**Tetrahedral walking rover: laboratory prototype**

**Who and why**
- A university field-robotics group wants to study walking without wheels or legs: a tetrahedral frame of four nodes and six struts, which walks by changing the struts' lengths until it topples onto its next face.
- They need a working robot this year to develop gaits on. It carries no payload.

**Volume and cost**
- Two robots a year, with repairs by the users.
- Bought parts and materials under $2,500 a robot.

**Size and mass**
- Closed, it packs into a crate of 1.1 m inside each way.
- Each edge, from node centre to node centre, grows to at least 1.65 times its closed length.
- No more than 10 kg, so that one person can lift it.

**Duty**
- One full step, from closed frame to closed frame, within 30 s.
- 45 minutes of walking on a charge.
- 200 topples on a hard floor without repair.
- It must walk on from any face.
- Dry indoor rooms only.

**Control and safety**
- No tether.
- The operator's wireless stop must cut all drives, even if the software hangs.
- Programming and logging through the group's nine-pin serial cables (DE-9).
- 6 V on board, to suit the group's chargers.

**Service**
- One strut can be taken off with hand tools while the other five stay on their nodes.

**Our means**
- We are a small prototype firm with printing, welding, sheet-metal, woodworking and machining benches; suppliers offer castings, mouldings, extrusions, springs, circuit boards and standard mechanical parts.

**Design reasoning**

**What a topple asks of a strut**

I start from the moment when the weight passes the ground edge, because the trailing node then leaves the floor and hangs from the frame. I budget 8 kg. The pieces as drawn add up nearer to 8.7 kg, an estimate until one is weighed, so I load the struts with that: a quarter at each node, 21 N. The trailing node hangs from a strut that rises at about 38 degrees, which pulls with 21/0.62 = 34 N. The leading node and the trailing one together press on two struts at about 47 degrees: 42/(2 × 0.73) = 29 N each. So a strut must push about 30 N and pull about 35 N for seconds at a time. That holds for equal nodes. Three of them carry two motor boxes and a pack each, so a step that lifts two of those asks for more.

**How many tubes**

The crate allows about 870 mm between node centres. One moving tube of that size has about 400 mm of stroke and reaches 1.5 times, which is too little. Two would do it in a frame that fills the crate. I take three in a smaller frame, because the drop in each topple shrinks with the edge. Each stage moves 216 mm, 648 mm in all, on a strut of 649 mm between joints. Node centres go from about 740 to 1,390 mm.

The fixed tube is 25.4 mm across, the moving ones 21, 17 and 13 mm, all with 0.8 mm of wall in 6061-T6. At full stroke each stage's two guides still span 80 mm or more. If the whole 1.3 m strut were only the slotted inner tube, it would buckle at π² × 69,000 × 494/1,297² = 200 N, against 77 N of push at stall.

**Screw or line**

Three stages on screws need nested screws and nuts, which are heavy and long when closed. A line needs only the gaps between tubes, 1.2 to 1.4 mm for a 0.5 mm aramid line. The extension line runs up outside the fixed tube, over a sheave in its collar, down the gap, round the next tube's foot and up again. A second line up the middle pulls the strut shut. Both wind on one drum in opposite senses, so one pays out what the other takes in.

Letting the line slide round plain edges would be simpler. But six half turns at a friction of only 0.12 leave e^(-0.12 × 6π), a tenth of the pull. So every collar and foot gets a sheave of oil-filled bronze on a hardened pin. With these, and 15 per cent lost in the guides, I expect 60 per cent to arrive.

**The winch, and what the budget buys**

Six industrial gearmotors with separate drives would eat the parts budget. I use hobby servos that turn on and on: 1.5 N m at stall, one turn in 0.78 s, driver inside. On a 23 mm core the line pulls 1,500/11.75 = 128 N at stall. The push is 128 × 0.6 = 77 N. I allow 40 per cent for long spells, so 31 N of push against the 29 N needed, and 128 × 0.85 × 0.4 = 44 N of pull against 34 N. That doesn't yet show enough push: two struts at 31 N carry 2 × 31 × 0.73 = 45 N, and two of the heavier nodes may bring more. Their weights must be worked out before release; if they do, the drum needs a thinner core or the servo more torque.

A turn moves 74 mm of line, 95 mm/s unloaded. The drum is acetal, screwed to the servo's horn at one end and running in a reamed plate at the other, so the servo's shaft doesn't carry the line's pull alone. That plate floats on its screws and is tightened last. A code wheel under the horn counts the length from the closed stop.

The box round the winch is a hat of 3 mm aluminium on a flat base plate. Its open sides let the drum in and a spanner reach the strut's nut. The box has no seals, since the robot stays in dry rooms.

**Joints that let a node roll**

In a regular pyramid each strut stands 35 degrees from its node's axis, and one step swings a joint by about 40 degrees. A common ball-ended rod doesn't swing so far. I use a fork, a brass cross block and a yoked hub, which allow -5 to 45 degrees one way and 50 degrees each way across. Behind the yoke a double-row ball bearing lets the strut swivel.

At the motor end the leads cross that swivel. A pin in the hub therefore runs in a slot of the base plate and stops it after 45 degrees each way, and a rubber washer keeps the box from flopping. Nothing drives a node's attitude: it leans until a hub lies on the foam or by its neighbour. That saves drives, but a node may land crooked.

**Landing**

A node drops up to about 0.67 m: 21 × 0.67 = 14 J, less what lifts the trailing node. Each 3 mm node plate has a ring of pipe foam, 60 mm thick in section, round its edge. A slit PVC pipe inside the foam spreads the blow. If the foam gives 15 mm, the mean force is still about 900 N. Part of it stops the node's own mass; the rest goes into struts for which I count on only 200 N at full stretch. Of all the numbers here I trust this one least. It doesn't bear out 200 topples. The foam's wall is only 19 mm, so the ring must be softer and thicker, but only outward and away from the struts, as the hubs already lean against its inside and the motor boxes swing close over its front. Drop tests on a node with its struts must show by how much, at some cost in weight and crate room.

**Making twelve struts a year**

No mould or die pays at this volume. Plates are laser-cut, and the hood is folded from a strip of sheet and cut afterwards. Collars and feet are turned from nylon, which also serves as the slide bearing. They start with 0.3 to 0.5 mm of play because nylon swells in room air. Forks are milled, hubs turned and then milled, and the tubes sawn from drawn stock. Bearings, circlips, dowels, servos and encoders are bought.

**Wires and the stop**

Three nodes carry two motor boxes each, with a board, a radio and a five-cell 6 V pack of 2 Ah. The fourth node takes only strut tips, so no wire runs along a strut. With power and radio aboard, the robot needs no tether. The leads hang in loops to a grommet in the plate and are tied behind it, so a tug stops short of the plugs. Each board has a DE-9 socket.

The servos' supply passes a transistor that conducts only while the radio's link line and the microcontroller's run line are both high. The operator's stop drops the link on all three boards, with no program in the way.

**Building it, and taking a strut off**

The joints come first, then the winch in its hood, then the tubes, largest first, with both lines threaded by hand and a collar and key screw after each moving tube. The lines end wound on a peg in the tip bracket, which sets their length. The struts go into a jig and the nodes are screwed on from outside.

To remove a strut I run it out by 30 mm, or slacken its lines at the peg and pull it out by hand if the servo is dead. Then I undo the M6 nut at each end and shorten it off its studs. The hubs stay on the nodes. The leads' tie must be cut, and the plug housings don't pass the 8 mm grommet, so the contacts must come out of them first. That is slow.

**Check against the brief**

- Crate of 1.1 m: met as drawn, under 1 m each way with foam and leads, which leaves the thicker rings about 50 mm a side.
- Growth of 1.65 times: met, 1.88. One strut can't run its whole stroke alone, because the frame would go flat; its neighbours must lengthen too.
- 10 kg: met by estimate as drawn, 8 to 8.7 kg, which leaves 1.3 kg for the brakes and the thicker rings. The push allows them less: at 40 per cent it carries 8.7 × 0.4 × 77/29 = 9.2 kg, so together they may add 0.5 kg at most, and less once the heavier nodes are counted.
- Step within 30 s: met by calculation. Three moves of about 340 mm at 60 per cent of free speed take 18 s, plus the fall.
- 45 minutes: met by calculation without brakes, 2 Ah/(2 × 0.8 + 0.1 A) = 1.2 h. The two brakes that each pack must hold open may draw at most 2/0.75 - 1.7 = 0.97 A between them.
- 200 topples: not met on the landing sum; after that change still to be tested, for the foam, the struts, the servo gears and the key screws. The line fixes only the sum of the three strokes, so one stage may run out first and meet its key in any step. The collars' sheaves turn the line on only 15 times its thickness, so it is a wearing part.
- Any face: to be tested. All four nodes are padded round the edge, but the leads arch up to 84 mm off the plate's outer face, a loose charging plug stands up to 115 mm off it, and the foam only about 29 mm, so a crooked landing might reach them. How far a node can lean as it lands must be worked out, and a padded cover added if they can touch.
- Wireless stop: cutting the drives is met in the circuit, but a safe halt is missed. With nothing to hold the drums, a leaning frame may settle after a cut. It could settle on a hand, so each drum needs a brake that springs shut when the servos' supply is cut. Its weight has to be worked out, because the push has at most 2 N to spare.
- Serial socket and 6 V: met, but the packs have no thermistor and charge at 0.2 A, overnight. A quicker charger could overheat them, so each board needs a limiter, not in the model yet, that holds the charging current to that: its transistor must close down once 0.1 V stands across a 0.5 ohm resistor, and 0.1/0.5 = 0.2 A.
- Strut removal: met, with the plugs as the slow part.
- $2,500: not costed. Hobby servos, stock tube and parts without tooling serve it, but the whole parts list, brakes included, has to be priced first.

The model that follows still lacks the brakes, the charging limiters and the thicker ring, and I won't release it until it has all three.

design.py (build123d, millimetres) builds the pieces and their assembly, and ends with product, the parts list, where each made piece names the folder of its shop programs. Its other words: bodies: what moves as one, the first standing still; joins: how the copies of a body hold; joints: a tree, each at 0 in the pose drawn; stops: copies that meet at the end of a range; loops: pins that close a linkage; couples: gears, screws, belts and cables; springs: their two ends; cables: drawn only; order: each copy with the way it comes from, and how far; show: about six seconds of the product at work; yearly: how many are made in a year; spec: the ratings, loads, sizes and flows of such a product; drives: what moves each axis; balances: it walks, flies, swims or balances. Part 1 of 3:

FILE: design.py
"""Tetrahedral walker: four foam-ringed nodes joined by six line-driven telescoping struts."""
import math
from collections import defaultdict
from functools import cache
from types import SimpleNamespace

from build123d import *


SHEET = 3  # all plates and the motor hood
M3_CLEAR = 3.4
EDGE_BREAK, SMALL_BREAK = 0.5, 0.3
BOND = 0.1  # play on the diameter of a bonded or pinned seat
DRILL_POINT = 118
PLASTIC_GRIP = 0.05  # a press fit in nylon or acetal
GLUE_LINE = 0.02  # under film and tape

# Node. Its z points at the struts, its x at the joint that takes a strut's tip.
RING_R = 86
FOAM_D = 60
FOAM_BORE, FOAM_SEAM = 22, 100  # half-inch pipe insulation, and where its halves meet
RIM_WALL = 1.5  # a slit pipe fills that bore, and spreads a landing over the foam
PLATE_D = 190.5  # its edge lies in the pipe
JOINT_R, JOINT_H = 43, 25  # centres of the universal joints, from the middle of the plate
TAPE_T = 0.3
WRAP_WIDE, WRAP_NARROW = 85, 26  # degrees of the ring that a wrap covers
BAND_HALF = 27  # degrees of the foam's section each side of its equator
PLATE_TAPE_R, PLATE_TAPE_W = 55, 42
PATCH_AT, PATCH_ARC, PATCH_SIDE, PATCH_HALF = 305, 35, -131, 17  # masking tape on node T: degrees round the ring, and round its section
GROMMET_AT, GROMMET_HOLE, GROMMET_BORE, GROMMET_D, GROMMET_LIP, GROMMET_BARB = (-41, 0), 12, 8, 16, 2, 0.7
BATTERY, BATTERY_Y = (51, 72, 15), 12  # five AA cells side by side
TIE_Y, TIE_W, TIE_T, TIE_SLOT = (-10, 18), 3.6, 1.2, (3, 6)
TIE_X = BATTERY[0] / 2 + TIE_SLOT[0] / 2
TIE_HEAD, BUNDLE_D = (6.4, 6.2, 4.6), 6  # a tie's ratchet head, and the five leads drawn tight in it

# Controller. Its z points away from the plate.
BOARD_L, BOARD_W, BOARD_T, BOARD_CORNER = 90, 76, 1.6, 3
BOARD_HOLES, BOARD_HOLE_D = (78, 64), 3.2
SPACER_L, SPACER_AF, SPACER_THREAD = 30, 5.5, 8
PIN_PITCH, HEADER_DEPTH, HEADER_WALL, HEADER_BASE, HEADER_H, PLUG_H = 2.54, 5.8, 0.8, 3.2, 11, 12.5  # KK 254 keyed headers
POWER_PITCH, POWER_HOLE = 3.96, 1.7  # KK 396, for the battery
CONTACT_GRIP = 0.03  # a plug's spring contacts on the pins
HEADER_X = -24
HEADERS = {  # ways, place along the board's width
    "battery": (2, -31), "servo 1": (3, -21.5), "encoder 1": (4, -9.5), "encoder 2": (4, 4), "servo 2": (3, 16), "radio": (4, 27),
}
SERIAL = SimpleNamespace(depth=12.3, width=30.8, high=12.5, reach=9.12, fixings=25, shell=(16.3, 7.9, 6.2), pitch=(2.77, 2.84))  # right-angle DE-9 socket
SERIAL_AT = (BOARD_L / 2 - SERIAL.reach, 10)
CHARGE_AT, CHARGE_PITCH = (38, -14), 4.6  # the charging lead's pads

# Universal joint, pin-and-block. Fork, block and hub have their origin at its centre.
FORK_W, ARM_W, FORK_GAP, FORK_THROAT, FORK_SHOULDER = 20, 9, 13.1, 12, 13
FORK_H = JOINT_H - SHEET / 2
FORK_SCREW_PITCH, FORK_THREAD, CSK_D = 13, 8.5, 6.9
TONGUE_W, TONGUE_H, TONGUE_PLAY = 3, 2.5, 0.3  # under a fork: places and clocks it in a slot of the plate
BLOCK_W, BLOCK_H = 13, 9
PITCH_RANGE, YAW_RANGE = (-5, 45), (-50, 50)  # from the plate's axis, until a hub lies on the foam or by its neighbour
CROSS_PIN_D, CROSS_PIN_PLAY, DOWEL_D, DOWEL_HOLE, DOWEL_GRIP = 5, 0.05, 3, 3.1, 0.02
CROSS_PIN_SLOT = (1.5, 1)  # in line with its cross hole: a screwdriver turns that to meet the dowel

# Swivel
HUB_D, HUB_BACK, HUB_FRONT = 38, 19, 44
BEARING_BORE, BEARING_D, BEARING_W, BEARING_RACE = 8, 22, 11, 12.5  # double-row ball bearing 30/8
BEARING_Z, BEARING_GRIP = 30, 0.01
JOURNAL_D = BEARING_BORE + 0.008  # m5
HUB_RELIEF_D, HUB_RELIEF_Z = 18, 25
BORE_CLIP = SimpleNamespace(groove=23, slot=1.1, t=1, width=2.5, lug=4.2, gap=5.1, hole=2)  # DIN 472 22 x 1
SHAFT_CLIP = SimpleNamespace(groove=7.6, slot=0.9, t=0.8, width=1.5, lug=3.2, gap=1.8, hole=1.2)  # DIN 471 8 x 0.8
END_Z = 54  # from a joint's centre to the motor box or tip bracket
SWIVEL_D, SWIVEL_TAIL, SWIVEL_AF, SWIVEL_FLATS = 10, 27.5, 8, (46, 52)
STUD_D, STUD_L, STUD_RUN_OUT, STUD_HOLE = 6, 12, 2, 6.1  # M6
STOP_PIN_D, STOP_PIN_L, STOP_PIN_IN, STOP_HOLE_DEPTH = 4, 20, 7.5, 8  # keeps a motor box from winding up its leads
DAMPER = (22.2, 9.5, 1.6)  # a rubber washer, tight in the hub and on the shank: 0.07 N m keeps a motor box from flopping onto its stop
STOP_R, STOP_AT, STOP_SWING, STOP_PLAY = 15, 45, 45, 0.5  # the pin's place on the hub, and its swing each way in the base plate's slot

# Motor box. In a strut's frame z runs from the foot joint to the tip, and x points at the servo.
BOX_W, BOX_D, HOOD_H, BEND_R = 60, 76, 108, 3
BASE_L, BASE_CHAMFER, BASE_SCREWS = 100, 17, (84, 28)
HOOD_Z = END_Z + SHEET
FRONT_Z = HOOD_Z + HOOD_H
WINCH_Y, WINCH_Z = -4, 102
HOOD_PORT, KEY_HOLE = 20, 8
BEARER_W, BEARER_Z, BEARER_CHAMFER, BEARER_SCREW_PITCH = 72, (63, 129), 6, 50
BEARER_HOLE = 4  # wide for its M3 screws: the plate finds its place on the drum's axle, and is tightened last

# Winch. Its z is the servo's shaft, from the outer face of the hood's wall inward; its x points at the encoder reader.
SERVO_L, SERVO_W, SERVO_EARS, SERVO_EAR_T, SERVO_HOLES, SERVO_HOLE_D = 40.4, 20, 54.5, 2.5, (49.5, 10), 4.4  # standard servo
SERVO_TOP, SERVO_BOTTOM, SERVO_MID, SERVO_CORNER, SERVO_PLAY = 7.5, -29.2, -10.1, 1.5, 0.5
SERVO_BOSS_D, SERVO_BOSS_TOP, SPLINE_D, SPLINE_TOP, SPLINE_TEETH = 13, 9.1, 5.9, 12.9, 25
SERVO_NM, SERVO_TURN_S, SERVO_DUTY = 1.5, 0.78, 0.4  # stall torque, time for a turn, and the share that it bears for long
SERVO_SCREW_D = 4
HORN_D, HORN_HUB_D, HORN_T, HORN_TOP, HORN_PCD = 24, 8.4, 2, 14, 18
HORN_BOSS_D, HORN_BOSS_H, DRUM_SEAT_D, DRUM_SEAT_DEPTH = 10, 2, 10.05, 2.5  # the boss centres the drum
WHEEL_D, WHEEL_T = 58, 1
WHEEL_Z = HORN_TOP - HORN_T - WHEEL_T
READER, READER_X, READER_SLOT = (14.5, 9, 12), 19, 3  # its inner end stands at READER_X
READER_SCREWS, READER_THREAD = ((22.5, 0), (29, 0)), 6
DRUM_Z = HORN_TOP
DRUM_FLANGE_D, DRUM_FLANGE_T, DRUM_GROOVE_W, DRUM_HUB_D, DRUM_HUB_L = 55, 2, 7, HORN_D, 2.5  # a groove takes its line in one layer
DRUM_CORE_D, DRUM_BORE, DRUM_PILOT_D, DRUM_PILOT_DEPTH = 23, 6.5, 1.7, 8
KNOT_R, KNOT_HOLE, KNOT_MOUTH, KNOT_D = 13.5, 0.8, 1.2, 1.6  # a stopper knot, twice as wide as its hole
SPARE_QUARTERS = 15  # quarter turns that never leave the drum, and leave the knot a tenth of the pull
DRUM_NECK_D, AXLE_D, AXLE_PLAY, AXLE_BREAK, DRUM_FLOAT = 20, 10, 0.1, 0.3, 0.8
DRUM_FLANGES = [DRUM_HUB_L + k * (DRUM_FLANGE_T + DRUM_GROOVE_W) for k in range(3)]
DRUM_GROOVES = [z + DRUM_FLANGE_T + DRUM_GROOVE_W / 2 for z in DRUM_FLANGES[:2]]
DRUM_SHOULDER = BOX_W - 2 * SHEET - DRUM_FLOAT - DRUM_Z
DRUM_L = DRUM_SHOULDER + SHEET

# Telescope: tube 0 is fixed, tubes 1 to 3 move.
STAGES = ("Outer", "Second", "Third", "Inner")
TUBE_D, TUBE_WALL = (25.4, 21, 17, 13), 0.8  # the gaps leave the line room to run
TUBE_BORE = [d - 2 * TUBE_WALL for d in TUBE_D]
OUTER_L, COLLAR_PITCH, STAGE_STROKE = 307, 22, 216  # the strut doubles its length
LIP_PLAY, FOOT_PLAY = 0.3, {1: 0.5, 2: 0.5, 3: 0.4}  # of the nylon guides as turned, before they swell in room air, on drawn tube of +-0.1 outside and +-0.2 inside
SOCKET_D, SOCKET_L, SOCKET_FLANGE_D, SOCKET_FLANGE_T, SOCKET_PCD, SOCKET_SCREWS = 29, 28, 44, 3, 36, (30, 150, 270)
FAIRLEAD_T, FAIRLEAD_BORE, FAIRLEAD_ROUND = 2, 9, 3
COLLAR_D, COLLAR_END_D, COLLAR_L, COLLAR_LIP, COLLAR_RIDGE_R = (39, 37, 35), (29.5, 26, 23), 20, 3, 6
KEY_AT, KEY_D, KEY_PLAY, KEY_DOG, KEY_SPARE = 90, 2.5, 0.1, 3.2, 1  # a dog in a slot keeps each stage from turning, and ends its stroke
KEY_THREAD, KEY_SCREW_L, KEY_DRIVE, KEY_FLAT = 4, 6, (0.6, 1.4), 0.8  # M4; the next foot passes the dog's tip by a flat
FOOT_FLANGE, FOOT_PLUG, FOOT_PIN_Z = {1: 21, 2: 19, 3: 14}, 9, -6.5
FOOT_REAM, FOOT_SEAT_DEPTH = 0.2, 10  # the plug's seat is reamed over the tube's raw bore
FOOT_DOWEL, FOOT_DOWEL_HOLE, FOOT_DOWEL_DEPTH, FOOT_DOWEL_AT, FOOT_DOWEL_SUNK = (1.5, 4), 1.55, 4.2, 225, 0.1  # driven further in, it frees the foot
SHEAVE_ROOT, SHEAVE_DEPTH, SHEAVE_GROOVE, SHEAVE_W, SHEAVE_BORE = 7, 0.6, 3, 2.9, 2.6  # the largest sheave that a collar holds
SHEAVE_PIN_D, SHEAVE_PIN_L, SHEAVE_PIN_GRIP = 2.5, 10, 0.08  # the grip of its reamed hole alone holds the pin
SHEAVE_SLOT, KEEPER_GAP = 3, 0.15  # the line can pass neither beside a sheave nor over its rim
MOUTH_SLOT, MOUTH_ROOM = 4, 3  # in a tube, for its collar's sheave
NOTCH_R, NOTCH_ARC, NOTCH_IN = 6, 40, 0.25  # the line leaves a lip over a ramp, which begins inside the tube's bore
LINE_D, LINE_HOLE, LINE_R, LINE_SIDE = 0.5, 2, 17.5, -45
LINE_OFF = 0.4  # from a tube's wall to the line, where it meets a sheave
LINE_AT, RETURN_R = -66, 4.2  # each line leaves the box in line with the middle of its working turns
EYELET_HOLE, EYELET_BORE, EYELET_HEAD = 3, 1.5, (4.5, 1)  # leads the extension line out of the box
TUBE_Z = [FRONT_Z + FAIRLEAD_T + sum(FOOT_FLANGE[j] + FOOT_PLUG * (j > 1) for j in range(1, k + 1)) for k in range(4)]  # closed, each foot stands on the one before
TUBE_L = [TUBE_Z[0] + OUTER_L + k * COLLAR_PITCH - TUBE_Z[k] for k in range(4)]
RIDGE_BACK = COLLAR_L / 2 - COLLAR_LIP  # from a tube's mouth to its collar's ridge
SHEAVE_R, SHEAVE_PIN_HOLE = (SHEAVE_ROOT + LINE_D) / 2, SHEAVE_PIN_D - SHEAVE_PIN_GRIP
FOOT_SHEAVE_R = {1: TUBE_D[1] / 2 + LINE_OFF, 2: TUBE_D[2] / 2 + LINE_OFF, 3: SHEAVE_R}  # one sheave spans each middle tube's foot
BAND_L = {"Red": 64, "Green": 48, "Blue": 68}
LABEL_L, LABEL_AT = 18, 15  # masking tape round the green band of strut TF

# Tip
TIP_SOCKET_D, TIP_SOCKET_L, TIP_SOCKET_FLOOR, TIP_FLANGE_D, TIP_FLANGE_T, TIP_SCREW_PITCH = 18.5, 20, 4, 42, 2.5, 34
BRACKET_W, BRACKET_WALL, BRACKET_L = 50.8, 3.2, 46
TIP_PILOT_D, TIP_PILOT_L, TIP_BORE = 14, BRACKET_WALL, 11.5
PEG_HEAD, PEG_FLANGE, PEG_SLOT = (7, 11), (9, 2), (1.5, 1.5)
PEG_D, PEG_HOLE = 4.8, 5  # it passes through its M6 nut, and rests in the far wall
PEG_EYE, PEG_EYE_MOUTH, PEG_EYE_PITCH = 1.2, 1.8, 12
COIL_D, COIL_L, COIL_PITCH = 8, 7, 8  # each line ends wound on the peg, over its own tail: no knot takes the pull
CAGE_D, CAGE_END, CAGE_FLOOR, CAGE_FLANGE, CAGE_BORE, CAGE_PITCH = 11, 30, 3, (13.5, 1.5), 4.3, 5.1  # in the inner tube's mouth
TAKE_UP = SimpleNamespace(wire=0.4, outer=4, coils=28, free=40, fitted=18)  # 4 N, and 1.7 N when it has taken up 13 mm of slack
BEAD = (4, 0.8, 2)
CLOSED = TUBE_Z[3] + TUBE_L[3] + TIP_SOCKET_FLOOR + BRACKET_W + END_Z  # joint to joint
STROKE = 3 * STAGE_STROKE
DRUM_LAP = math.pi * (DRUM_CORE_D + LINE_D)  # the strut's travel for one turn
PIN_FRICTION, GUIDE_YIELD = 0.1, 0.85  # oil-filled bronze on hard steel; what eyelet, notches, axle and the line's stiffness leave
LINE_YIELD = GUIDE_YIELD * math.prod(1 - PIN_FRICTION * SHEAVE_BORE / r for r in (*3 * [SHEAVE_R], *FOOT_SHEAVE_R.values()))  # half a turn on each of six sheaves
LINE_PULL = 2000 * math.pi * SERVO_NM / DRUM_LAP  # 128 N at stall; the 400 N line keeps about 300 N over the small sheaves and the peg
STRUT_PEAK, STRUT_SPEED = LINE_YIELD * LINE_PULL, DRUM_LAP / SERVO_TURN_S

# Radio receiver, taped to a motor box
RADIO, RADIO_Z, RADIO_TAPE = (10, 46, 28), 141, (74, 36)
AERIAL_D, AERIAL_L, AERIAL_BALL = 7, 34, 6
RADIO_LEAD = (6, 18)
CORNER_TAPE = 29  # a flap of film tape on the roof of box LT

# Leads. Each hangs in a loop from its motor box to the grommet, and arches over the board's edge into its plug.
LEAD = {"servo": {"d": 2.6, "finish": "#b5652a plastic"}, "encoder": {"d": 2, "finish": "white plastic"}, "radio": {"d": 2, "finish": "#8a3b3b plastic"}}
LOOP_R, LOOP_TOP = 14, {"F": 76, "L": 66, "T": 62}
PLUG_TOP = SPACER_L + BOARD_T + HEADER_BASE + PLUG_H
CORE_D, BATTERY_LEAD_Y, CHARGE_PLUG = 1.6, -24, (8, 4, 18)
LEADS = {  # the bends of each loop: in the strut's frame, and the last in the node's
    "FL servo": ((35, -55, 93), (1, -66, 69), (-65, -25, 69)),
    "FL encoder": ((6, -79, 90), (-19, -86, 62), (-80, -14, 73)),
    "FR servo": ((43, -43, 91), (6, -65, 44), (-23, -10, 66)),
    "FR encoder": ((4, -82, 91), (-19, -84, 66), (-45, -7, 46)),
    "FR radio": ((80, 43, 99), (77, -97, 33), (-14, -53, 18), (-35, -6, 38)),
    "LR servo": ((76, -54, 79), (86, -40, 43), (-59, 18, 39)),
    "LR encoder": ((4, -74, 83), (-28, -68, 54), (41, 43, 54)),
    "LT servo": ((25, -59, 85), (-12, -55, 45), (-48, -4, 36)),
    "LT encoder": ((7, -77, 88), (-13, -79, 58), (-54, 1, 38)),
    "LT radio": ((-99, -29, 98), (-113, -68, 90), (-90, -92, 74), (-58, 5, 53)),
    "TF servo": ((117, -45, 45), (-39, -42, 62), (-45, 2, 40)),
    "TF encoder": ((-5, -72, 78), (-46, -24, 37), (-43, -3, 26)),
    "TR servo": ((68, -42, 85), (77, -36, 51), (-38, 4, 57)),
    "TR encoder": ((25, -74, 84), (36, -79, 54), (-81, -1, 63)),
    "TR radio": ((66, -58, 117), (74, -84, 82), (75, -77, 24), (-74, 5, 50)),
}
CHARGE_LEAD = {  # from the board to a loose plug, over the outer face of each driven node
    "F": ((34, -18, 58), (10, -38, 64), (-30, -58, 64), (-44, -54, 86), (-42, -50, 98)),
    "L": ((48, -14, 48), (66, -22, 50), (68, -36, 50), (60, -46, 50)),
    "T": ((48, -12, 48), (68, -18, 52), (71, -34, 52), (63, -44, 50)),
}

NODES = {
    "F": (56, -596, None, 97, 72.5, 134.5),
    "L": (-301, 68, None, -33, 60, -52),
    "R": (446, 31, None, -153.5, 60, -177.5),
    "T": (42, -160, 707, 106, 172.5, 171),
}
FORKS = {"F": "TRL", "L": "FRT", "R": "TLF", "T": "LRF"}  # where the joints at 0, 120 and 240 degrees lead
# A strut, named from its motor to its tip: roll of the motor box, roll of the tip bracket, its band of tape and that band's gap to the socket
STRUTS = {
    "FL": (216, -15, "Blue", 1), "FR": (353, 76, "Blue", 1), "LT": (5, 0, "Red", 0),
    "LR": (300, 49, "Red", 1), "TF": (36, 67, "Green", 0), "TR": (186, 155, "Green", 22),
}
EDGE = "FL"  # the strut that it tips over
RADIOS = {"FR": (0, -25), "LT": (180, 25), "TR": (0, 0)}  # wall of the box, lean of the aerial
WRAPS = {  # where each wrap begins on the ring
    "Foil wrap": {"F": (29, 250), "L": (222,), "R": (270,), "T": (132,)},
    "Wide film wrap": {"F": (150,), "L": (310, 70), "R": (85,), "T": (261, 350)},
    "Narrow film wrap": {"F": (2, 337), "L": (185,), "R": (243, 185), "T": (77,)},
}

# One step, at the winches' free speed. Only the struts are driven: the hinges named after them are moved by weight as the nodes roll
GAIT_JOINTS = (
    *STRUTS,
    *(f"{end} pitch" for end in ("FL foot", "FR foot", "FL tip", "LR foot", "TF foot", "TR foot")),
    *(f"{name} {end} swivel" for name in STRUTS for end in ("foot", "tip")),
)
GAIT = [
    (1, 68, 0, 28, 3, 50, 86, -3, -2, -4, -2, -8, -1, 3, 0, -1, -3, -1, 2, 0, 4, 0, -10, -2, -5),  # stretch
    (1, 137, 0, 56, 6, 101, 173, -7, -2, -3, -3, -13, -2, 6, 2, 1, -4, -1, 5, 0, 9, 0, -21, -1, -7),
    (1, 206, 0, 84, 9, 152, 260, -5, 0, -3, -2, -23, -1, 6, -2, 3, -12, -1, 4, 0, 11, 0, -35, 0, -6),
    (1, 274, 0, 113, 12, 202, 346, -6, -1, -1, -2, -35, 0, 6, -7, 3, -20, -1, 2, 0, 15, -1, -50, 0, -9),  # the weight passes the edge
    (0.5, 274, 0, 113, 12, 202, 346, -5, 4, -4, -2, -35, -12, 20, -24, -8, -22, -2, 7, 0, 15, -2, -61, 0, -17),  # topple
    (0.3, 274, 0, 113, 12, 202, 346, -6, 4, -1, -2, -39, -13, 20, -70, -6, -59, -1, 1, -2, 1, -4, -89, 0, -22),  # T lands
    (1, 282, 82, 166, 90, 232, 337, -5, -1, -3, -6, -37, -9, 16, -82, -7, -74, -2, -8, -4, -6, -4, -99, 0, -27),  # R rises to the top
    (1, 291, 164, 220, 168, 261, 329, -7, -10, -4, -8, -36, -9, 11, -95, -9, -89, -4, -16, -7, -15, -4, -107, -1, -33),
    (1.9, 309, 328, 328, 323, 319, 313, -4, -17, -4, -10, -22, -6, 18, -96, -15, -94, -5, -10, -7, -12, -4, -100, 1, -36),  # a regular pyramid again
    (3.7, -16, 3, 3, -2, -6, -12, -4, -14, -6, -11, -22, -9, 21, -85, -17, -92, -4, 1, -7, -2, -4, -100, 0, -36),  # closed, one face further on
]
SLENDER = 200  # with its three struts run out so far, a node has room to nod through its hinges' whole range

UP = (Align.CENTER, Align.CENTER, Align.MIN)
DOWN = (Align.CENTER, Align.CENTER, Align.MAX)
X, Y, Z = Vector(1, 0, 0), Vector(0, 1, 0), Vector(0, 0, 1)


def polar(radius, degrees, z=0):
    return Vector(radius * math.cos(math.radians(degrees)), radius * math.sin(math.radians(degrees)), z)


def grid(pitch_x, pitch_y, x=0, y=0):
    return [(x + i * pitch_x / 2, y + j * pitch_y / 2) for i, j in ((1, 1), (-1, 1), (-1, -1), (1, -1))]


def rims(part, d, *heights):
    """The circular edges of that diameter at those heights."""
    return [e for e in part.edges().filter_by(GeomType.CIRCLE) if abs(2 * e.radius - d) < 1e-3 and any(abs(e.arc_center.Z - z) < 1e-3 for z in heights)]


FORK_SCREWS = [(0, side * FORK_SCREW_PITCH / 2) for side in (-1, 1)]
PLATE_FORK_HOLES = [tuple(polar(JOINT_R, a) + polar(y, a + 90))[:2] for a in (0, 120, 240) for _, y in FORK_SCREWS]
TIE_SLOTS = [(side * TIE_X, y) for y in TIE_Y for side in (-1, 1)]
SERVO_SCREWS = grid(*SERVO_HOLES, x=SERVO_MID)
HORN_SCREWS = [tuple(polar(HORN_PCD / 2, a))[:2] for a in range(45, 360, 90)]
BEARER_SCREWS = [(side * BEARER_SCREW_PITCH / 2, 0) for side in (-1, 1)]
TIP_SCREWS = [(0, side * TIP_SCREW_PITCH / 2) for side in (-1, 1)]
PEG_EYES = [side * PEG_EYE_PITCH / 2 - BRACKET_W / 2 for side in (-1, 1)]
CAGE_BORES = [(side * CAGE_PITCH / 2, 0) for side in (-1, 1)]
CAGE_TOP = -TIP_PILOT_L - CAGE_FLANGE[1]
SPRING_SEAT = CAGE_END - CAGE_FLOOR + (CAGE_BORE - TAKE_UP.outer) / 2 / math.tan(math.radians(DRILL_POINT / 2))
KNOT_SEATS = [Plane((0, KNOT_R, DRUM_FLANGES[0]), z_dir=-Z), Plane((0, KNOT_R, DRUM_FLANGES[2] + DRUM_FLANGE_T), z_dir=Z)]
WINCH = Plane((BOX_W / 2, WINCH_Y, WINCH_Z - HOOD_Z), x_dir=(0, -1, 0), z_dir=(-1, 0, 0))  # in the hood's coordinates


# ---------------------------------------------------------------- node


@cache
def make_node_plate():
    with BuildPart() as plate:
        with BuildSketch():
            Circle(PLATE_D / 2)
            with Locations(GROMMET_AT):
                Circle(GROMMET_HOLE / 2, mode=Mode.SUBTRACT)
            with Locations(*TIE_SLOTS):
                Rectangle(*TIE_SLOT, mode=Mode.SUBTRACT)
            with PolarLocations(JOINT_R, 3):
                Rectangle(FORK_W + TONGUE_PLAY, TONGUE_W + TONGUE_PLAY, mode=Mode.SUBTRACT)
            with Locations(*grid(*BOARD_HOLES)):
                Circle(M3_CLEAR / 2, mode=Mode.SUBTRACT)
        extrude(amount=SHEET / 2, both=True)
        with Locations(*[Location((x, y, -SHEET / 2), (180, 0, 0)) for x, y in PLATE_FORK_HOLES]):
            CounterSinkHole(M3_CLEAR / 2, CSK_D / 2, counter_sink_angle=90)
    return plate.part


@cache
def make_slit_half(outside, inside, slit):
    """Pipe foam, or the rim tube in it, slit along its inside to go over the plate's edge. Two halves make a ring"""
    with BuildPart() as half:
        with BuildSketch(Plane.XZ):
            with Locations((RING_R, 0)):
                Circle(outside / 2)
                Circle(inside / 2, mode=Mode.SUBTRACT)
                Rectangle(outside, slit, align=(Align.MAX, Align.CENTER), mode=Mode.SUBTRACT)
        revolve(axis=Axis.Z, revolution_arc=180)
    return half.part


def tape_section(radius, half, middle=0):
    """A layer of tape round the foam, to half degrees each side of middle, which counts from the ring's equator."""
    with BuildSketch(Plane.XZ) as layer:
        with BuildLine():
            inner = CenterArc((RING_R, 0), radius, middle - half, 2 * half)
            outer = CenterArc((RING_R, 0), radius + TAPE_T, middle - half, 2 * half)
            Line(inner @ 0, outer @ 0)
            Line(inner @ 1, outer @ 1)
        make_face()
    return layer.sketch


@cache
def make_wrap(degrees):
    with BuildPart() as wrap:
        revolve(tape_section(FOAM_D / 2, 175), axis=Axis.Z, revolution_arc=degrees)
    return wrap.part


@cache
def make_tread_band():
    with BuildPart() as band:
        revolve(tape_section(FOAM_D / 2 + TAPE_T, BAND_HALF), axis=Axis.Z)
    return band.part


@cache
def make_ring_patch():
    with BuildPart() as patch:
        revolve(tape_section(FOAM_D / 2 + TAPE_T, PATCH_HALF, PATCH_SIDE), axis=Axis.Z, revolution_arc=PATCH_ARC)
    return patch.part


@cache
def make_inner_tape():
    """The film wraps run on across the plate, between the forks."""
    with BuildPart() as tape:
        with BuildSketch():
            with PolarLocations(PLATE_TAPE_R / 2, 3, start_angle=60):
                Rectangle(PLATE_TAPE_R, PLATE_TAPE_W)
            Circle(PLATE_TAPE_R, mode=Mode.INTERSECT)
            with Locations(GROMMET_AT):
                Circle(GROMMET_D / 2 + 0.5, mode=Mode.SUBTRACT)
            with Locations(*TIE_SLOTS):
                Rectangle(*TIE_SLOT, mode=Mode.SUBTRACT)
            with Locations(*grid(*BOARD_HOLES)):
                Circle(4, mode=Mode.SUBTRACT)
        extrude(amount=TAPE_T)
    return tape.part


@cache
def make_outer_tape():
    with BuildPart() as tape:
        with BuildSketch():
            Circle(PLATE_TAPE_R)
            with Locations((0, BATTERY[1] / 2 - BATTERY_Y + 1)):
                Rectangle(2 * TIE_X + TIE_SLOT[0] + 1, PLATE_D, align=(Align.CENTER, Align.MAX), mode=Mode.SUBTRACT)
            with Locations(GROMMET_AT):
                Circle(GROMMET_D / 2 + 0.5, mode=Mode.SUBTRACT)
            with Locations(*grid(*BOARD_HOLES), *PLATE_FORK_HOLES):
                Circle(3.5, mode=Mode.SUBTRACT)
        extrude(amount=TAPE_T)
    return tape.part


@cache
def make_grommet():
    """Rubber, with the plate in its groove. It is pushed in from the outer face, where the leads' tie bears on its head."""
    with BuildPart() as grommet:
        with Locations((0, 0, -SHEET / 2)):
            Cylinder(GROMMET_D / 2, GROMMET_LIP, align=DOWN)
        fillet(rims(grommet, GROMMET_D, -SHEET / 2 - GROMMET_LIP), 0.4 * GROMMET_LIP)
        Cylinder(GROMMET_HOLE / 2, SHEET)
        with Locations((0, 0, SHEET / 2)):
            Cone(GROMMET_HOLE / 2 + GROMMET_BARB, GROMMET_HOLE / 2 - GROMMET_BARB, GROMMET_LIP, align=UP)
        Hole(GROMMET_BORE / 2)
        fillet(rims(grommet, GROMMET_BORE, -SHEET / 2 - GROMMET_LIP, SHEET / 2 + GROMMET_LIP), 0.2 * GROMMET_LIP)
    return grommet.part


@cache
def make_battery():
    with BuildPart() as pack:
        Box(*BATTERY, align=UP)
        fillet(pack.edges().filter_by(Axis.X), BATTERY[2] / 2 - 0.5)
    return pack.part


@cache
def make_battery_tie():
    """Round the pack and through the plate; z = 0 is the plate's outer face."""
    low, high = -SHEET - TAPE_T, BATTERY[2]
    with BuildPart() as tie:
        with BuildSketch(Plane.XZ):
            with Locations((0, (low + high) / 2)):
                RectangleRounded(BATTERY[0] + 2 * TIE_T, high - low + 2 * TIE_T, TIE_T)
                Rectangle(BATTERY[0], high - low, mode=Mode.SUBTRACT)
        extrude(amount=TIE_W / 2, both=True)
        with Locations((0, 0, high)):
            Box(*TIE_HEAD, align=UP)
    return tie.part


@cache
def make_lead_tie():
    """Grips the five leads behind the grommet. With its head it is 11.8 across, and the bore 8: a tug on the leads stops short of the plugs."""
    with BuildPart() as tie:
        Cylinder(BUNDLE_D / 2 + TIE_T, TIE_W)
        with Locations(Plane.XZ.offset(BUNDLE_D / 2)):
            Box(*TIE_HEAD, align=UP)
        Hole(BUNDLE_D / 2)
    return tie.part


@cache
def make_spacer():
    with BuildPart() as spacer:
        with BuildSketch():
            RegularPolygon(SPACER_AF / 2, 6, major_radius=False)
        extrude(amount=SPACER_L)
        with Locations((0, 0, 0), (0, 0, SPACER_L - SPACER_THREAD)):
            Cylinder(1.5, SPACER_THREAD, align=UP, mode=Mode.SUBTRACT)
    return spacer.part


@cache
def make_controller_board():
    with BuildPart() as board:
        with BuildSketch():
            RectangleRounded(BOARD_L, BOARD_W, BOARD_CORNER)
            with Locations(*grid(*BOARD_HOLES)):
                Circle(BOARD_HOLE_D / 2, mode=Mode.SUBTRACT)
            with Locations(SERIAL_AT), GridLocations(0, SERIAL.fixings, 1, 2):
                Circle(BOARD_HOLE_D / 2, mode=Mode.SUBTRACT)
            with Locations((HEADER_X, HEADERS["battery"][1])), GridLocations(0, POWER_PITCH, 1, 2):
                Circle(POWER_HOLE / 2, mode=Mode.SUBTRACT)
        extrude(amount=BOARD_T)
    return board.part


@cache
def make_header(ways, pitch=PIN_PITCH):
    """KK header: its pins stand along y, and the wall behind them keys the plug."""
    depth = HEADER_DEPTH * pitch / PIN_PITCH
    with BuildPart() as header:
        Box(depth, ways * pitch, HEADER_BASE, align=UP)
        with Locations((depth / 2, 0)):
            Box(HEADER_WALL, (ways - 1) * pitch, HEADER_H, align=(Align.MAX, Align.CENTER, Align.MIN))
        with GridLocations(0, pitch, 1, ways):
            Box(pitch / 4, pitch / 4, HEADER_H, align=UP)
    return header.part


@cache
def make_plug(ways, pitch=PIN_PITCH):
    with BuildPart() as plug:
        with Locations((-HEADER_WALL / 2, 0)):
            Box(HEADER_DEPTH * pitch / PIN_PITCH - HEADER_WALL, ways * pitch, PLUG_H, align=UP)
        with GridLocations(0, pitch, 1, ways):
            Box(pitch / 4 - CONTACT_GRIP, pitch / 4, HEADER_H - HEADER_BASE + 0.5, align=UP, mode=Mode.SUBTRACT)
    return plug.part


@cache
def make_serial_socket():
    """DE-9, about its two board locks; the D shell points along x."""
    face = Plane((SERIAL.reach, 0, SERIAL.high / 2), x_dir=(0, 1, 0), z_dir=(1, 0, 0))
    wide, high, long = SERIAL.shell
    with BuildPart() as socket:
        with Locations((SERIAL.reach, 0)):
            Box(SERIAL.depth, SERIAL.width, SERIAL.high, align=(Align.MAX, Align.CENTER, Align.MIN))
        with GridLocations(0, SERIAL.fixings, 1, 2):
            Cylinder((BOARD_HOLE_D - BOND) / 2, BOARD_T + 1, align=DOWN)
        with BuildSketch(face) as shell:
            Trapezoid(wide + 0.8, high, 80, rotation=180)
            fillet(shell.vertices(), 2.5)
            for count, row in ((5, 1), (4, -1)):
                with Locations((0, row * SERIAL.pitch[1] / 2)), GridLocations(SERIAL.pitch[0], 0, count, 1):
                    Circle(0.6, mode=Mode.SUBTRACT)
        extrude(amount=long)
        with BuildSketch(face):  # jack posts
            with GridLocations(SERIAL.fixings, 0, 2, 1):
                RegularPolygon(2.4, 6, major_radius=False)
                Circle(1.2, mode=Mode.SUBTRACT)
        extrude(amount=4.8)
    return socket.part


@cache
def make_charging_plug():
    with BuildPart() as plug:
        Box(*CHARGE_PLUG, align=UP)
        chamfer(plug.edges().filter_by(Axis.Z).group_by(Axis.Y)[-1], 0.8)  # keys it
        with Locations((0, 0, CHARGE_PLUG[2])):
            with GridLocations(PIN_PITCH, 0, 2, 1):
                Box(1, 1, 8, align=DOWN, mode=Mode.SUBTRACT)
    return plug.part


# ---------------------------------------------------------------- universal joint and swivel


def arm_outline(plane, base):
    """A yoke seen along its pin: the round-ended arm, its shoulders, and the body down to base."""
    r, half = ARM_W / 2, FORK_W / 2
    with BuildSketch(plane) as outline:
        with BuildLine():
            ThreePointArc((-r, 0), (0, r), (r, 0))
            for side in (-1, 1):
                Line((side * r, 0), (side * r, half - r - FORK_SHOULDER))
                RadiusArc((side * r, half - r - FORK_SHOULDER), (side * half, -FORK_SHOULDER), -side * (half - r))
                Line((side * half, -FORK_SHOULDER), (side * half, -base))
            Line((-half, -base), (half, -base))
        make_face()
    return outline.sketch


@cache
def make_node_fork():
    with BuildPart() as fork:
        extrude(arm_outline(Plane.XZ, FORK_H), amount=FORK_W / 2, both=True)
        with Locations((0, 0, -FORK_THROAT)):
            Box(2 * FORK_W, FORK_GAP, FORK_H, align=UP, mode=Mode.SUBTRACT)
        with Locations((0, 0, -FORK_H)):
            Box(FORK_W, TONGUE_W, TONGUE_H, align=DOWN)
        chamfer(fork.edges().group_by(Axis.Z)[0], EDGE_BREAK)
        with Locations(*[Plane((0, side * FORK_W / 2, 0), z_dir=Y * side) for side in (-1, 1)]):
            CounterSinkHole(CROSS_PIN_D / 2, CROSS_PIN_D / 2 + SMALL_BREAK, FORK_W / 2, counter_sink_angle=90)
        with Locations(*[(x, y, -FORK_H) for x, y in FORK_SCREWS]):
            Cylinder(1.5, FORK_THREAD, align=UP, mode=Mode.SUBTRACT)  # M3
    return fork.part


@cache
def make_cross_block():
    with BuildPart() as block:
        Box(BLOCK_W, BLOCK_W, BLOCK_H)
        chamfer(block.edges().filter_by(Axis.Z, reverse=True), EDGE_BREAK)
        for d, side in ((CROSS_PIN_D, Y), (DOWEL_D - DOWEL_GRIP, X)):
            with Locations(Plane(side * BLOCK_W / 2, z_dir=side)):
                CounterSinkHole(d / 2, d / 2 + SMALL_BREAK, counter_sink_angle=90)
    return block.part


@cache
def make_cross_pin():
    with BuildPart() as pin:
        Cylinder((CROSS_PIN_D - CROSS_PIN_PLAY) / 2, FORK_W)
        chamfer(pin.edges().filter_by(GeomType.CIRCLE), EDGE_BREAK)
        with Locations(Plane.YZ.offset((CROSS_PIN_D - CROSS_PIN_PLAY) / 2)):  # the dowel passes through and locks it
            CounterSinkHole(DOWEL_HOLE / 2, DOWEL_HOLE / 2 + EDGE_BREAK, counter_sink_angle=90)
        with Locations((0, 0, FORK_W / 2)):
            Box(2 * CROSS_PIN_D, *CROSS_PIN_SLOT, align=DOWN, mode=Mode.SUBTRACT)
    return pin.part


@cache
def make_hub():
    with BuildPart() as hub:
        extrude(arm_outline(Plane((0, 0, 0), x_dir=(0, 1, 0), z_dir=(-1, 0, 0)), HUB_BACK), amount=FORK_W / 2, both=True)
        Cylinder(FORK_W / 2, 2 * HUB_BACK, mode=Mode.INTERSECT)
        with Locations((0, 0, FORK_THROAT)):
            Box(FORK_GAP, 2 * FORK_W, FORK_H, align=DOWN, mode=Mode.SUBTRACT)
        with Locations(Plane.YZ.offset(FORK_W / 2)):
            CounterSinkHole(DOWEL_HOLE / 2, DOWEL_HOLE / 2 + EDGE_BREAK, counter_sink_angle=90)
        with Locations((0, 0, HUB_BACK)):
            Cylinder(HUB_D / 2, HUB_FRONT - HUB_BACK, align=UP)
        with Locations((0, 0, HUB_FRONT)):
            CounterBoreHole(HUB_RELIEF_D / 2, (BEARING_D - BEARING_GRIP) / 2, HUB_FRONT - BEARING_Z, HUB_FRONT - HUB_RELIEF_Z)
        with Locations((0, 0, BEARING_Z + BEARING_W)):
            Cylinder(BORE_CLIP.groove / 2, BORE_CLIP.slot, align=UP, mode=Mode.SUBTRACT)
        chamfer(rims(hub, HUB_D, HUB_BACK, HUB_FRONT), 2 * EDGE_BREAK)
        chamfer(rims(hub, BEARING_D - BEARING_GRIP, HUB_FRONT), EDGE_BREAK)
        with Locations(polar(STOP_R, STOP_AT, HUB_FRONT)):  # stays empty at a strut's tip
            CounterSinkHole((STOP_PIN_D - DOWEL_GRIP) / 2, STOP_PIN_D / 2 + SMALL_BREAK, STOP_HOLE_DEPTH, counter_sink_angle=90)
    return hub.part


@cache
def make_swivel_pin():
    """In the hub's coordinates: journal, shank with spanner flats, M6 stud."""
    with BuildPart() as pin:
        for d, start, end in ((JOURNAL_D, SWIVEL_TAIL, BEARING_Z + BEARING_W), (SWIVEL_D, BEARING_Z + BEARING_W, END_Z), (STUD_D, END_Z, END_Z + STUD_L)):
            with Locations((0, 0, start)):
                Cylinder(d / 2, end - start, align=UP)
        chamfer(rims(pin, JOURNAL_D, SWIVEL_TAIL) + rims(pin, STUD_D, END_Z + STUD_L), EDGE_BREAK)
        with BuildSketch(Plane.XY.offset(BEARING_Z)):
            Circle(SWIVEL_D / 2)
            Circle(SHAFT_CLIP.groove / 2, mode=Mode.SUBTRACT)
        extrude(amount=-SHAFT_CLIP.slot, mode=Mode.SUBTRACT)
        with Locations(*[(side * (SWIVEL_AF + SWIVEL_D) / 2, 0, SWIVEL_FLATS[0]) for side in (-1, 1)]):
            Box(SWIVEL_D, SWIVEL_D, SWIVEL_FLATS[1] - SWIVEL_FLATS[0], align=UP, mode=Mode.SUBTRACT)
    return pin.part


@cache
def make_ring(outside, inside, length):
    """Bearing rings, washers, bands of tape, beads, and the room that a coil spring takes."""
    with BuildPart() as ring:
        Cylinder(outside / 2, length, align=UP)
        Hole(inside / 2)
    return ring.part


@cache
def make_circlip(in_bore):
    clip, way = (BORE_CLIP, -1) if in_bore else (SHAFT_CLIP, 1)
    seat = clip.groove / 2
    with BuildPart() as ring:
        with BuildSketch():
            Circle(max(seat, seat + way * clip.width))
            Circle(min(seat, seat + way * clip.width), mode=Mode.SUBTRACT)
            lug_r = seat + way * (clip.lug + 0.3) / 2
            with PolarLocations(lug_r, 1, start_angle=math.degrees((clip.gap + clip.lug) / 2 / lug_r)):
                Circle((clip.lug - 0.3) / 2)
                Circle(clip.hole / 2, mode=Mode.SUBTRACT)
            Rectangle(4 * seat, 2 * seat, align=(Align.CENTER, Align.MAX), mode=Mode.SUBTRACT)
            Rectangle(2 * seat, clip.gap, align=(Align.MIN, Align.CENTER), mode=Mode.SUBTRACT)
            mirror(about=Plane.XZ)
        extrude(amount=clip.t)
    return ring.part


@cache
def make_dowel(d, length):
    with BuildPart() as dowel:
        Cylinder(d / 2, length, align=UP)
        chamfer(dowel.edges().filter_by(GeomType.CIRCLE), d / 10)
    return dowel.part


# ---------------------------------------------------------------- motor box and winch


def base_outline():
    with BuildSketch() as outline:
        Rectangle(BASE_L, BOX_D)
        chamfer(outline.vertices(), BASE_CHAMFER)
    return outline.sketch


@cache
def make_base_plate():
    """It fits either way up and either way round, which brings the stop pin's slot into any quarter."""
    half = STOP_SWING - math.degrees(STOP_PLAY / 2 / STOP_R)
    with BuildPart() as plate:
        extrude(base_outline(), amount=SHEET)
        with BuildSketch():
            with BuildLine(mode=Mode.PRIVATE):
                swing = CenterArc((0, 0), STOP_R, STOP_AT - half, 2 * half)
            SlotArc(swing, STOP_PIN_D + STOP_PLAY)
        extrude(amount=SHEET, mode=Mode.SUBTRACT)
        Hole(STUD_HOLE / 2)
        with Locations(*grid(*BASE_SCREWS)):
            Hole(1.5)  # M3
    return plate.part


@cache
def make_motor_hood():
    """A hat section: the servo on one wall, the drum's bearing on the other, the tube on top."""
    wall, low, high = (BOX_W - SHEET) / 2, SHEET / 2, HOOD_H - SHEET / 2
    with BuildPart() as hood:
        with BuildSketch(Plane.XZ):
            with BuildLine():
                FilletPolyline((-BASE_L / 2, low), (-wall, low), (-wall, high), (wall, high), (wall, low), (BASE_L / 2, low), radius=BEND_R + SHEET / 2)
            trace(line_width=SHEET)
        extrude(amount=BOX_D / 2, both=True)
        extrude(base_outline(), amount=HOOD_H, mode=Mode.INTERSECT)
        with Locations(*grid(*BASE_SCREWS)):
            Hole(M3_CLEAR / 2)
        with BuildSketch(Plane.XY.offset(HOOD_H)):
            Circle(HOOD_PORT / 2)
            with Locations(*[polar(SOCKET_PCD / 2, a) for a in SOCKET_SCREWS]):
                Circle(1.5)  # M3
            with Locations(polar(LINE_R, LINE_AT)):
                Circle(EYELET_HOLE / 2)
        extrude(amount=-SHEET, mode=Mode.SUBTRACT)
        with BuildSketch(WINCH):
            with Locations((SERVO_MID, 0)):
                RectangleRounded(SERVO_L + SERVO_PLAY, SERVO_W + SERVO_PLAY, SERVO_CORNER + SERVO_PLAY / 2)  # standard servo window
            with Locations(*SERVO_SCREWS):
                Circle(SERVO_SCREW_D / 2)  # M4
            with Locations(*READER_SCREWS):
                Circle(M3_CLEAR / 2)
        extrude(amount=SHEET, mode=Mode.SUBTRACT)
        with BuildSketch(WINCH.offset(BOX_W)):
            Circle(KEY_HOLE / 2)  # a key reaches the horn's screw through the drum
            with Locations(*BEARER_SCREWS):
                Circle(BEARER_HOLE / 2)
        extrude(amount=-SHEET, mode=Mode.SUBTRACT)
    return hood.part


BEARER_MID = (WINCH_Y, sum(BEARER_Z) / 2 - WINCH_Z)  # from the drum's axis


@cache
def make_bearing_plate():
    with BuildPart() as plate:
        with BuildSketch() as outline:
            with Locations(BEARER_MID):
                Rectangle(BEARER_W, BEARER_Z[1] - BEARER_Z[0])
            chamfer(outline.vertices(), BEARER_CHAMFER)
        extrude(amount=SHEET)
        Hole(AXLE_D / 2)
        with Locations(*BEARER_SCREWS):
            Hole(1.5)  # M3
    return plate.part


@cache
def make_drum():
    """The groove nearer the servo winds the extension line, the other the retraction line."""
    with BuildPart() as drum:
        Cylinder(DRUM_HUB_D / 2, DRUM_HUB_L, align=UP)
        Cylinder(DRUM_NECK_D / 2, DRUM_SHOULDER, align=UP)
        Cylinder((AXLE_D - AXLE_PLAY) / 2, DRUM_L, align=UP)
        with Locations((0, 0, DRUM_FLANGES[0])):
            Cylinder(DRUM_CORE_D / 2, DRUM_FLANGES[2] - DRUM_FLANGES[0], align=UP)
        with Locations(*[(0, 0, z) for z in DRUM_FLANGES]):
            Cylinder(DRUM_FLANGE_D / 2, DRUM_FLANGE_T, align=UP)
        chamfer(rims(drum, AXLE_D - AXLE_PLAY, DRUM_L), AXLE_BREAK)
        with Locations(Plane((0, 0, 0), z_dir=-Z)):
            CounterBoreHole(DRUM_BORE / 2, DRUM_SEAT_D / 2, DRUM_SEAT_DEPTH)
        chamfer(rims(drum, DRUM_SEAT_D, 0), SMALL_BREAK)
        with Locations(*HORN_SCREWS):
            Cylinder(DRUM_PILOT_D / 2, DRUM_PILOT_DEPTH, align=UP, mode=Mode.SUBTRACT)
        with Locations(*KNOT_SEATS):  # each line is knotted behind an outer flange
            CounterSinkHole(KNOT_HOLE / 2, KNOT_MOUTH / 2, DRUM_FLANGE_T, counter_sink_angle=90)
    return drum.part


@cache
def make_servo_case():
    with BuildPart() as case:
        with Locations((SERVO_MID, 0, SERVO_BOTTOM)):
            Box(SERVO_L, SERVO_W, SERVO_TOP - SERVO_BOTTOM, align=UP)
        fillet(case.edges().filter_by(Axis.Z), SERVO_CORNER)
        with BuildSketch(Plane.XY.offset(SERVO_BOTTOM + 9), Plane.XY.offset(-6)):  # seams of the three-part case
            with Locations((SERVO_MID, 0)):
                Rectangle(SERVO_L + 1, SERVO_W + 1)
                RectangleRounded(SERVO_L - 0.5, SERVO_W - 0.5, 1.25, mode=Mode.SUBTRACT)
        extrude(amount=0.25, mode=Mode.SUBTRACT)
        with BuildSketch():
            with Locations((SERVO_MID, 0)):
                RectangleRounded(SERVO_EARS, SERVO_W, 1.6)
            with Locations(*SERVO_SCREWS):
                Circle(SERVO_HOLE_D / 2, mode=Mode.SUBTRACT)
        extrude(amount=-SERVO_EAR_T)
        with BuildSketch(Plane.XY.offset(SERVO_BOTTOM)):  # the four case screws
            with Locations(*grid(SERVO_L - 6, SERVO_W - 6, x=SERVO_MID)):
                Circle(1.8)
                Circle(1.4, mode=Mode.SUBTRACT)
        extrude(amount=1, mode=Mode.SUBTRACT)
        Cylinder(SERVO_BOSS_D / 2, SERVO_BOSS_TOP, align=UP)
        with Locations((0, 0, SERVO_BOSS_TOP)):
            Cylinder(SPLINE_D / 2 + 0.05, 4, align=DOWN, mode=Mode.SUBTRACT)
    return case.part


@cache
def make_servo_output():
    with BuildPart() as output:
        with Locations((0, 0, SERVO_BOSS_TOP - 4)):
            Cylinder(SPLINE_D / 2, SPLINE_TOP - SERVO_BOSS_TOP + 4, align=UP)
        with Locations((0, 0, SPLINE_TOP)):
            with PolarLocations(SPLINE_D / 2, SPLINE_TEETH):
                Box(0.6, 0.3, 3.2, align=DOWN, mode=Mode.SUBTRACT)
            Cylinder(1.5, 6.5, align=DOWN, mode=Mode.SUBTRACT)  # M3
    return output.part


@cache
def make_servo_horn():
    with BuildPart() as horn:
        with Locations((0, 0, HORN_TOP)):
            Cylinder(HORN_D / 2, HORN_T, align=DOWN)
            Cylinder(HORN_HUB_D / 2, HORN_TOP - SERVO_BOSS_TOP - 0.5, align=DOWN)
            Cylinder(HORN_BOSS_D / 2, HORN_BOSS_H, align=UP)
        with Locations((0, 0, SPLINE_TOP)):
            Cylinder(SPLINE_D / 2, SPLINE_TOP, align=DOWN, mode=Mode.SUBTRACT)
            with PolarLocations(SPLINE_D / 2, SPLINE_TEETH):
                Box(0.5, 0.26, 3, align=DOWN)
        Hole(1.6)
        with Locations(*HORN_SCREWS):
            Hole(1.2)
    return horn.part


@cache
def make_code_wheel():
    with BuildPart() as wheel:
        Cylinder(WHEEL_D / 2, WHEEL_T, align=UP)
        Hole((HORN_HUB_D + BOND) / 2)
        with Locations(*HORN_SCREWS):
            Hole(1.2)
    return wheel.part


@cache
def make_encoder_reader():
    """A light fork over the code wheel's rim, about the drum's axis; z = 0 lies on the hood's wall."""
    with BuildPart() as reader:
        with Locations((READER_X, 0)):
            Box(*READER, align=(Align.MIN, Align.CENTER, Align.MIN))
        with Locations((0, 0, WHEEL_Z + WHEEL_T / 2 - SHEET)):
            Box(WHEEL_D + 2, READER[1], READER_SLOT, mode=Mode.SUBTRACT)
        with Locations(*READER_SCREWS):
            Cylinder(1.5, READER_THREAD, align=UP, mode=Mode.SUBTRACT)  # M3
    return reader.part


@cache
def make_radio():
    """x = 0 lies on the hood's wall; the aerial's ball sits in the front face."""
    with BuildPart() as radio:
        Box(*RADIO, align=(Align.MIN, Align.CENTER, Align.CENTER))
        with Locations((RADIO[0] / 2, 0, RADIO[2] / 2)):
            Sphere(AERIAL_BALL / 2, mode=Mode.SUBTRACT)
    return radio.part


@cache
def make_aerial():
    with BuildPart() as aerial:
        Sphere(AERIAL_BALL / 2)
        Cylinder(AERIAL_BALL / 3, AERIAL_BALL, align=UP)
        with Locations((0, 0, AERIAL_BALL - 2)):
            Cone(AERIAL_D / 2, AERIAL_D / 2 - 0.7, AERIAL_L, align=UP)
        fillet(aerial.edges().sort_by(Axis.Z)[-1], 2)
    return aerial.part


@cache
def make_radio_tape():
    high, top, reach = RADIO[0], RADIO[1] / 2, RADIO_TAPE[0] / 2
    half = [(0, reach), (0, top + high * 0.6), (high, top)]
    under = half + [(x, -y) for x, y in reversed(half)]
    with BuildPart() as tape:
        with BuildSketch():
            Polygon(*[(x + 2 * TAPE_T, y) for x, y in under], *reversed(under), align=None)
        extrude(amount=RADIO_TAPE[1] / 2, both=True)
    return tape.part

@cache
def make_corner_tape():
    x, y = SHEET + BEND_R - BOX_W / 2, BOX_D / 2
    with BuildPart() as tape:
        with BuildSketch():
            Polygon((x, y), (x, y - CORNER_TAPE), (x + CORNER_TAPE, y), align=None)
        extrude(amount=TAPE_T)
    return tape.part


# ---------------------------------------------------------------- telescope


@cache
def make_tube_socket():
    with BuildPart() as socket:
        Cylinder(SOCKET_FLANGE_D / 2, SOCKET_FLANGE_T, align=UP)
        Cylinder(SOCKET_D / 2, SOCKET_L, align=UP)
        Hole((TUBE_D[0] + BOND) / 2)
        chamfer(rims(socket, TUBE_D[0] + BOND, 0, SOCKET_L) + rims(socket, SOCKET_FLANGE_D, SOCKET_FLANGE_T), EDGE_BREAK)
        with Locations(*[polar(SOCKET_PCD / 2, a) for a in SOCKET_SCREWS]):
            Hole(M3_CLEAR / 2)
        with Locations(polar(LINE_R, LINE_AT)):
            Hole(EYELET_HOLE / 2)
    return socket.part


@cache
def make_eyelet():
    """Its head lies on the socket's flange, and its shank clocks the socket on the hood."""
    shank = SOCKET_FLANGE_T + SHEET + EDGE_BREAK
    with BuildPart() as eyelet:
        Cylinder(EYELET_HEAD[0] / 2, EYELET_HEAD[1], align=UP)
        Cylinder((EYELET_HOLE - BOND) / 2, shank, align=DOWN)
        Hole(EYELET_BORE / 2)
        fillet(rims(eyelet, EYELET_BORE, EYELET_HEAD[1], -shank), EDGE_BREAK)
    return eyelet.part


@cache
def make_fairlead():
    """Centres the socket on the hood and leads the retraction line into the tube."""
    with BuildPart() as fairlead:
        Cylinder(TUBE_D[0] / 2, FAIRLEAD_T, align=UP)
        Cylinder((HOOD_PORT - BOND) / 2, SHEET, align=DOWN)
        Hole(FAIRLEAD_BORE / 2)
        fillet(rims(fairlead, FAIRLEAD_BORE, -SHEET), FAIRLEAD_ROUND)
        chamfer(rims(fairlead, HOOD_PORT - BOND, -SHEET), EDGE_BREAK)
    return fairlead.part


def sheave_rim(r):
    """The radius of a sheave's rim, where the line turns on r."""
    return r - LINE_D / 2 + SHEAVE_DEPTH


@cache
def make_sheave(r):
    """The groove fills most of its width, so that a slack line finds no land wide enough to lie on."""
    with BuildPart() as sheave:
        Cylinder(sheave_rim(r), SHEAVE_W)
        Torus(r + (SHEAVE_GROOVE - LINE_D) / 2, SHEAVE_GROOVE / 2, mode=Mode.SUBTRACT)
        Hole(SHEAVE_BORE / 2)
    return sheave.part


def radial(angle, z=0):
    """A plane on a tube's axis that looks outward; its x runs along the tube."""
    return Plane((0, 0, z), x_dir=Z, z_dir=polar(1, angle))


def pin_seat(x, z):
    """The floor of the blind hole into which a sheave's pin is pressed from +y."""
    return Plane((x, -SHEAVE_PIN_L / 2, z), z_dir=Y)


def key_slot(k):
    """The ends of tube k's slot. The lower one is the stop; closed, the feet meet before the upper one does."""
    closed = TUBE_Z[k - 1] + TUBE_L[k - 1] - RIDGE_BACK - TUBE_Z[k]
    return closed - STAGE_STROKE + KEY_PLAY / 2, closed + KEY_SPARE


@cache
def make_tube(k):
    """Each tube lies half a turn from the one round it. Its collar's sheave reaches the gap through a slot in the mouth."""
    ridge = TUBE_L[k] - RIDGE_BACK
    with BuildPart() as tube:
        Cylinder(TUBE_D[k] / 2, TUBE_L[k], align=UP, rotation=(0, 0, 180))
        Hole(TUBE_BORE[k] / 2)
        if k < 3:
            with BuildSketch(radial(0)):
                SlotCenterPoint((TUBE_L[k], 0), (ridge - MOUTH_ROOM, 0), MOUTH_SLOT)
            extrude(amount=TUBE_D[k], mode=Mode.SUBTRACT)
            with Locations(radial(KEY_AT, ridge)):
                Cylinder(KEY_D / 2, TUBE_D[k], align=UP, mode=Mode.SUBTRACT)
        if k > 0:
            low, high = key_slot(k)
            with BuildSketch(radial(KEY_AT + 180)):
                SlotCenterPoint(((low + high) / 2, 0), (high, 0), KEY_D)
            extrude(amount=TUBE_D[k], mode=Mode.SUBTRACT)
            Cylinder((TUBE_BORE[k] + FOOT_REAM) / 2, FOOT_SEAT_DEPTH, align=UP, mode=Mode.SUBTRACT)
            with Locations(radial(FOOT_DOWEL_AT, FOOT_PLUG / 2)):
                Cylinder(FOOT_DOWEL_HOLE / 2, TUBE_D[k], align=UP, mode=Mode.SUBTRACT)
    return tube.part


@cache
def make_key_screw():
    """Its shoulder, z = 0, seats on the collar's own tube. The dog passes that wall, and runs in the slot of the next tube."""
    with BuildPart() as screw:
        Cylinder(KEY_THREAD / 2, KEY_SCREW_L, align=UP)
        Cylinder((KEY_D - KEY_PLAY) / 2, KEY_DOG, align=DOWN)
        chamfer(rims(screw, KEY_THREAD, 0) + rims(screw, KEY_D - KEY_PLAY, -KEY_DOG), SMALL_BREAK)
        with Locations((0, 0, KEY_SCREW_L)):
            Box(2 * KEY_THREAD, *KEY_DRIVE, align=DOWN, mode=Mode.SUBTRACT)
    return screw.part


def collar_ridge(k):
    """The radius and height at which a collar's cones run into its rounded ridge."""
    centre, half = COLLAR_D[k] / 2 - COLLAR_RIDGE_R, COLLAR_L / 2
    rise = centre - COLLAR_END_D[k] / 2
    slope = math.atan2(rise, half) + math.asin(COLLAR_RIDGE_R / math.hypot(rise, half))
    return centre + COLLAR_RIDGE_R * math.cos(slope), COLLAR_RIDGE_R * math.sin(slope)


def collar_pin_x(k):
    return TUBE_BORE[k] / 2 - LINE_OFF + SHEAVE_R


def notch_x(k):
    """Where the ramp begins by which the line leaves the lip, across from the sheave. It rides on nylon there, clear of the tube's edge."""
    return NOTCH_IN - TUBE_BORE[k] / 2


@cache
def make_collar(k):
    """Sits on the mouth of tube k, with z = 0 at its ridge and its sheave at +x; its lip guides the next tube."""
    r, z = collar_ridge(k)
    half, end, seat, lip = COLLAR_L / 2, COLLAR_END_D[k] / 2, (TUBE_D[k] + BOND) / 2, (TUBE_D[k + 1] + LIP_PLAY) / 2
    with BuildPart() as collar:
        with BuildSketch(Plane((0, 0, 0), x_dir=polar(1, 225), z_dir=polar(1, 135))):
            with BuildLine():
                Polyline((r, z), (end, half), (lip, half), (lip, RIDGE_BACK), (seat, RIDGE_BACK), (seat, -half), (end, -half), (r, -z))
                ThreePointArc((r, z), (COLLAR_D[k] / 2, 0), (r, -z))
            make_face()
        revolve(axis=Axis.Z)
        chamfer(rims(collar, 2 * seat, -half), SMALL_BREAK)
        with Locations((0, 0, sheave_rim(SHEAVE_R) + KEEPER_GAP)):  # the slot is open to the outside
            Box(COLLAR_D[k], SHEAVE_SLOT, COLLAR_L, align=(Align.MIN, Align.CENTER, Align.MAX), mode=Mode.SUBTRACT)
        with Locations(pin_seat(collar_pin_x(k), 0)):
            Cylinder(SHEAVE_PIN_HOLE / 2, COLLAR_D[k], align=UP, mode=Mode.SUBTRACT)
        with Locations(radial(KEY_AT)):
            Cylinder(KEY_THREAD / 2, COLLAR_D[k], align=UP, mode=Mode.SUBTRACT)  # M4
        if k < 2:
            with BuildSketch(Plane.XY.offset(RIDGE_BACK)):
                SlotCenterPoint((notch_x(k) + LINE_HOLE, 0), (notch_x(k) + LINE_HOLE / 2, 0), LINE_HOLE)
            revolve(axis=Axis((notch_x(k) - NOTCH_R, 0, RIDGE_BACK), -Y), revolution_arc=NOTCH_ARC, mode=Mode.SUBTRACT)
    return collar.part


def foot_sizes(k):
    """Flange and plug diameters."""
    return TUBE_BORE[k - 1] - FOOT_PLAY[k], TUBE_BORE[k] + FOOT_REAM - BOND


def foot_pin_x(k):
    """The line comes down at -x. It goes up at +x: outside a middle tube, inside the inner one."""
    return FOOT_SHEAVE_R[k] - TUBE_D[k] / 2 - LINE_OFF


def foot_window(k):
    """The centres of the window's round ends."""
    rim = sheave_rim(FOOT_SHEAVE_R[k])
    return FOOT_PIN_Z - rim, max(FOOT_PIN_Z + rim, 0)


def foot_holes(k):
    """For the retraction line, which keeps to the strut's +y, and in the inner foot for the extension line."""
    return [polar(RETURN_R, 90 - LINE_SIDE - 180 * k), Vector(foot_pin_x(k) + SHEAVE_R, 0)][: 1 + (k == 3)]
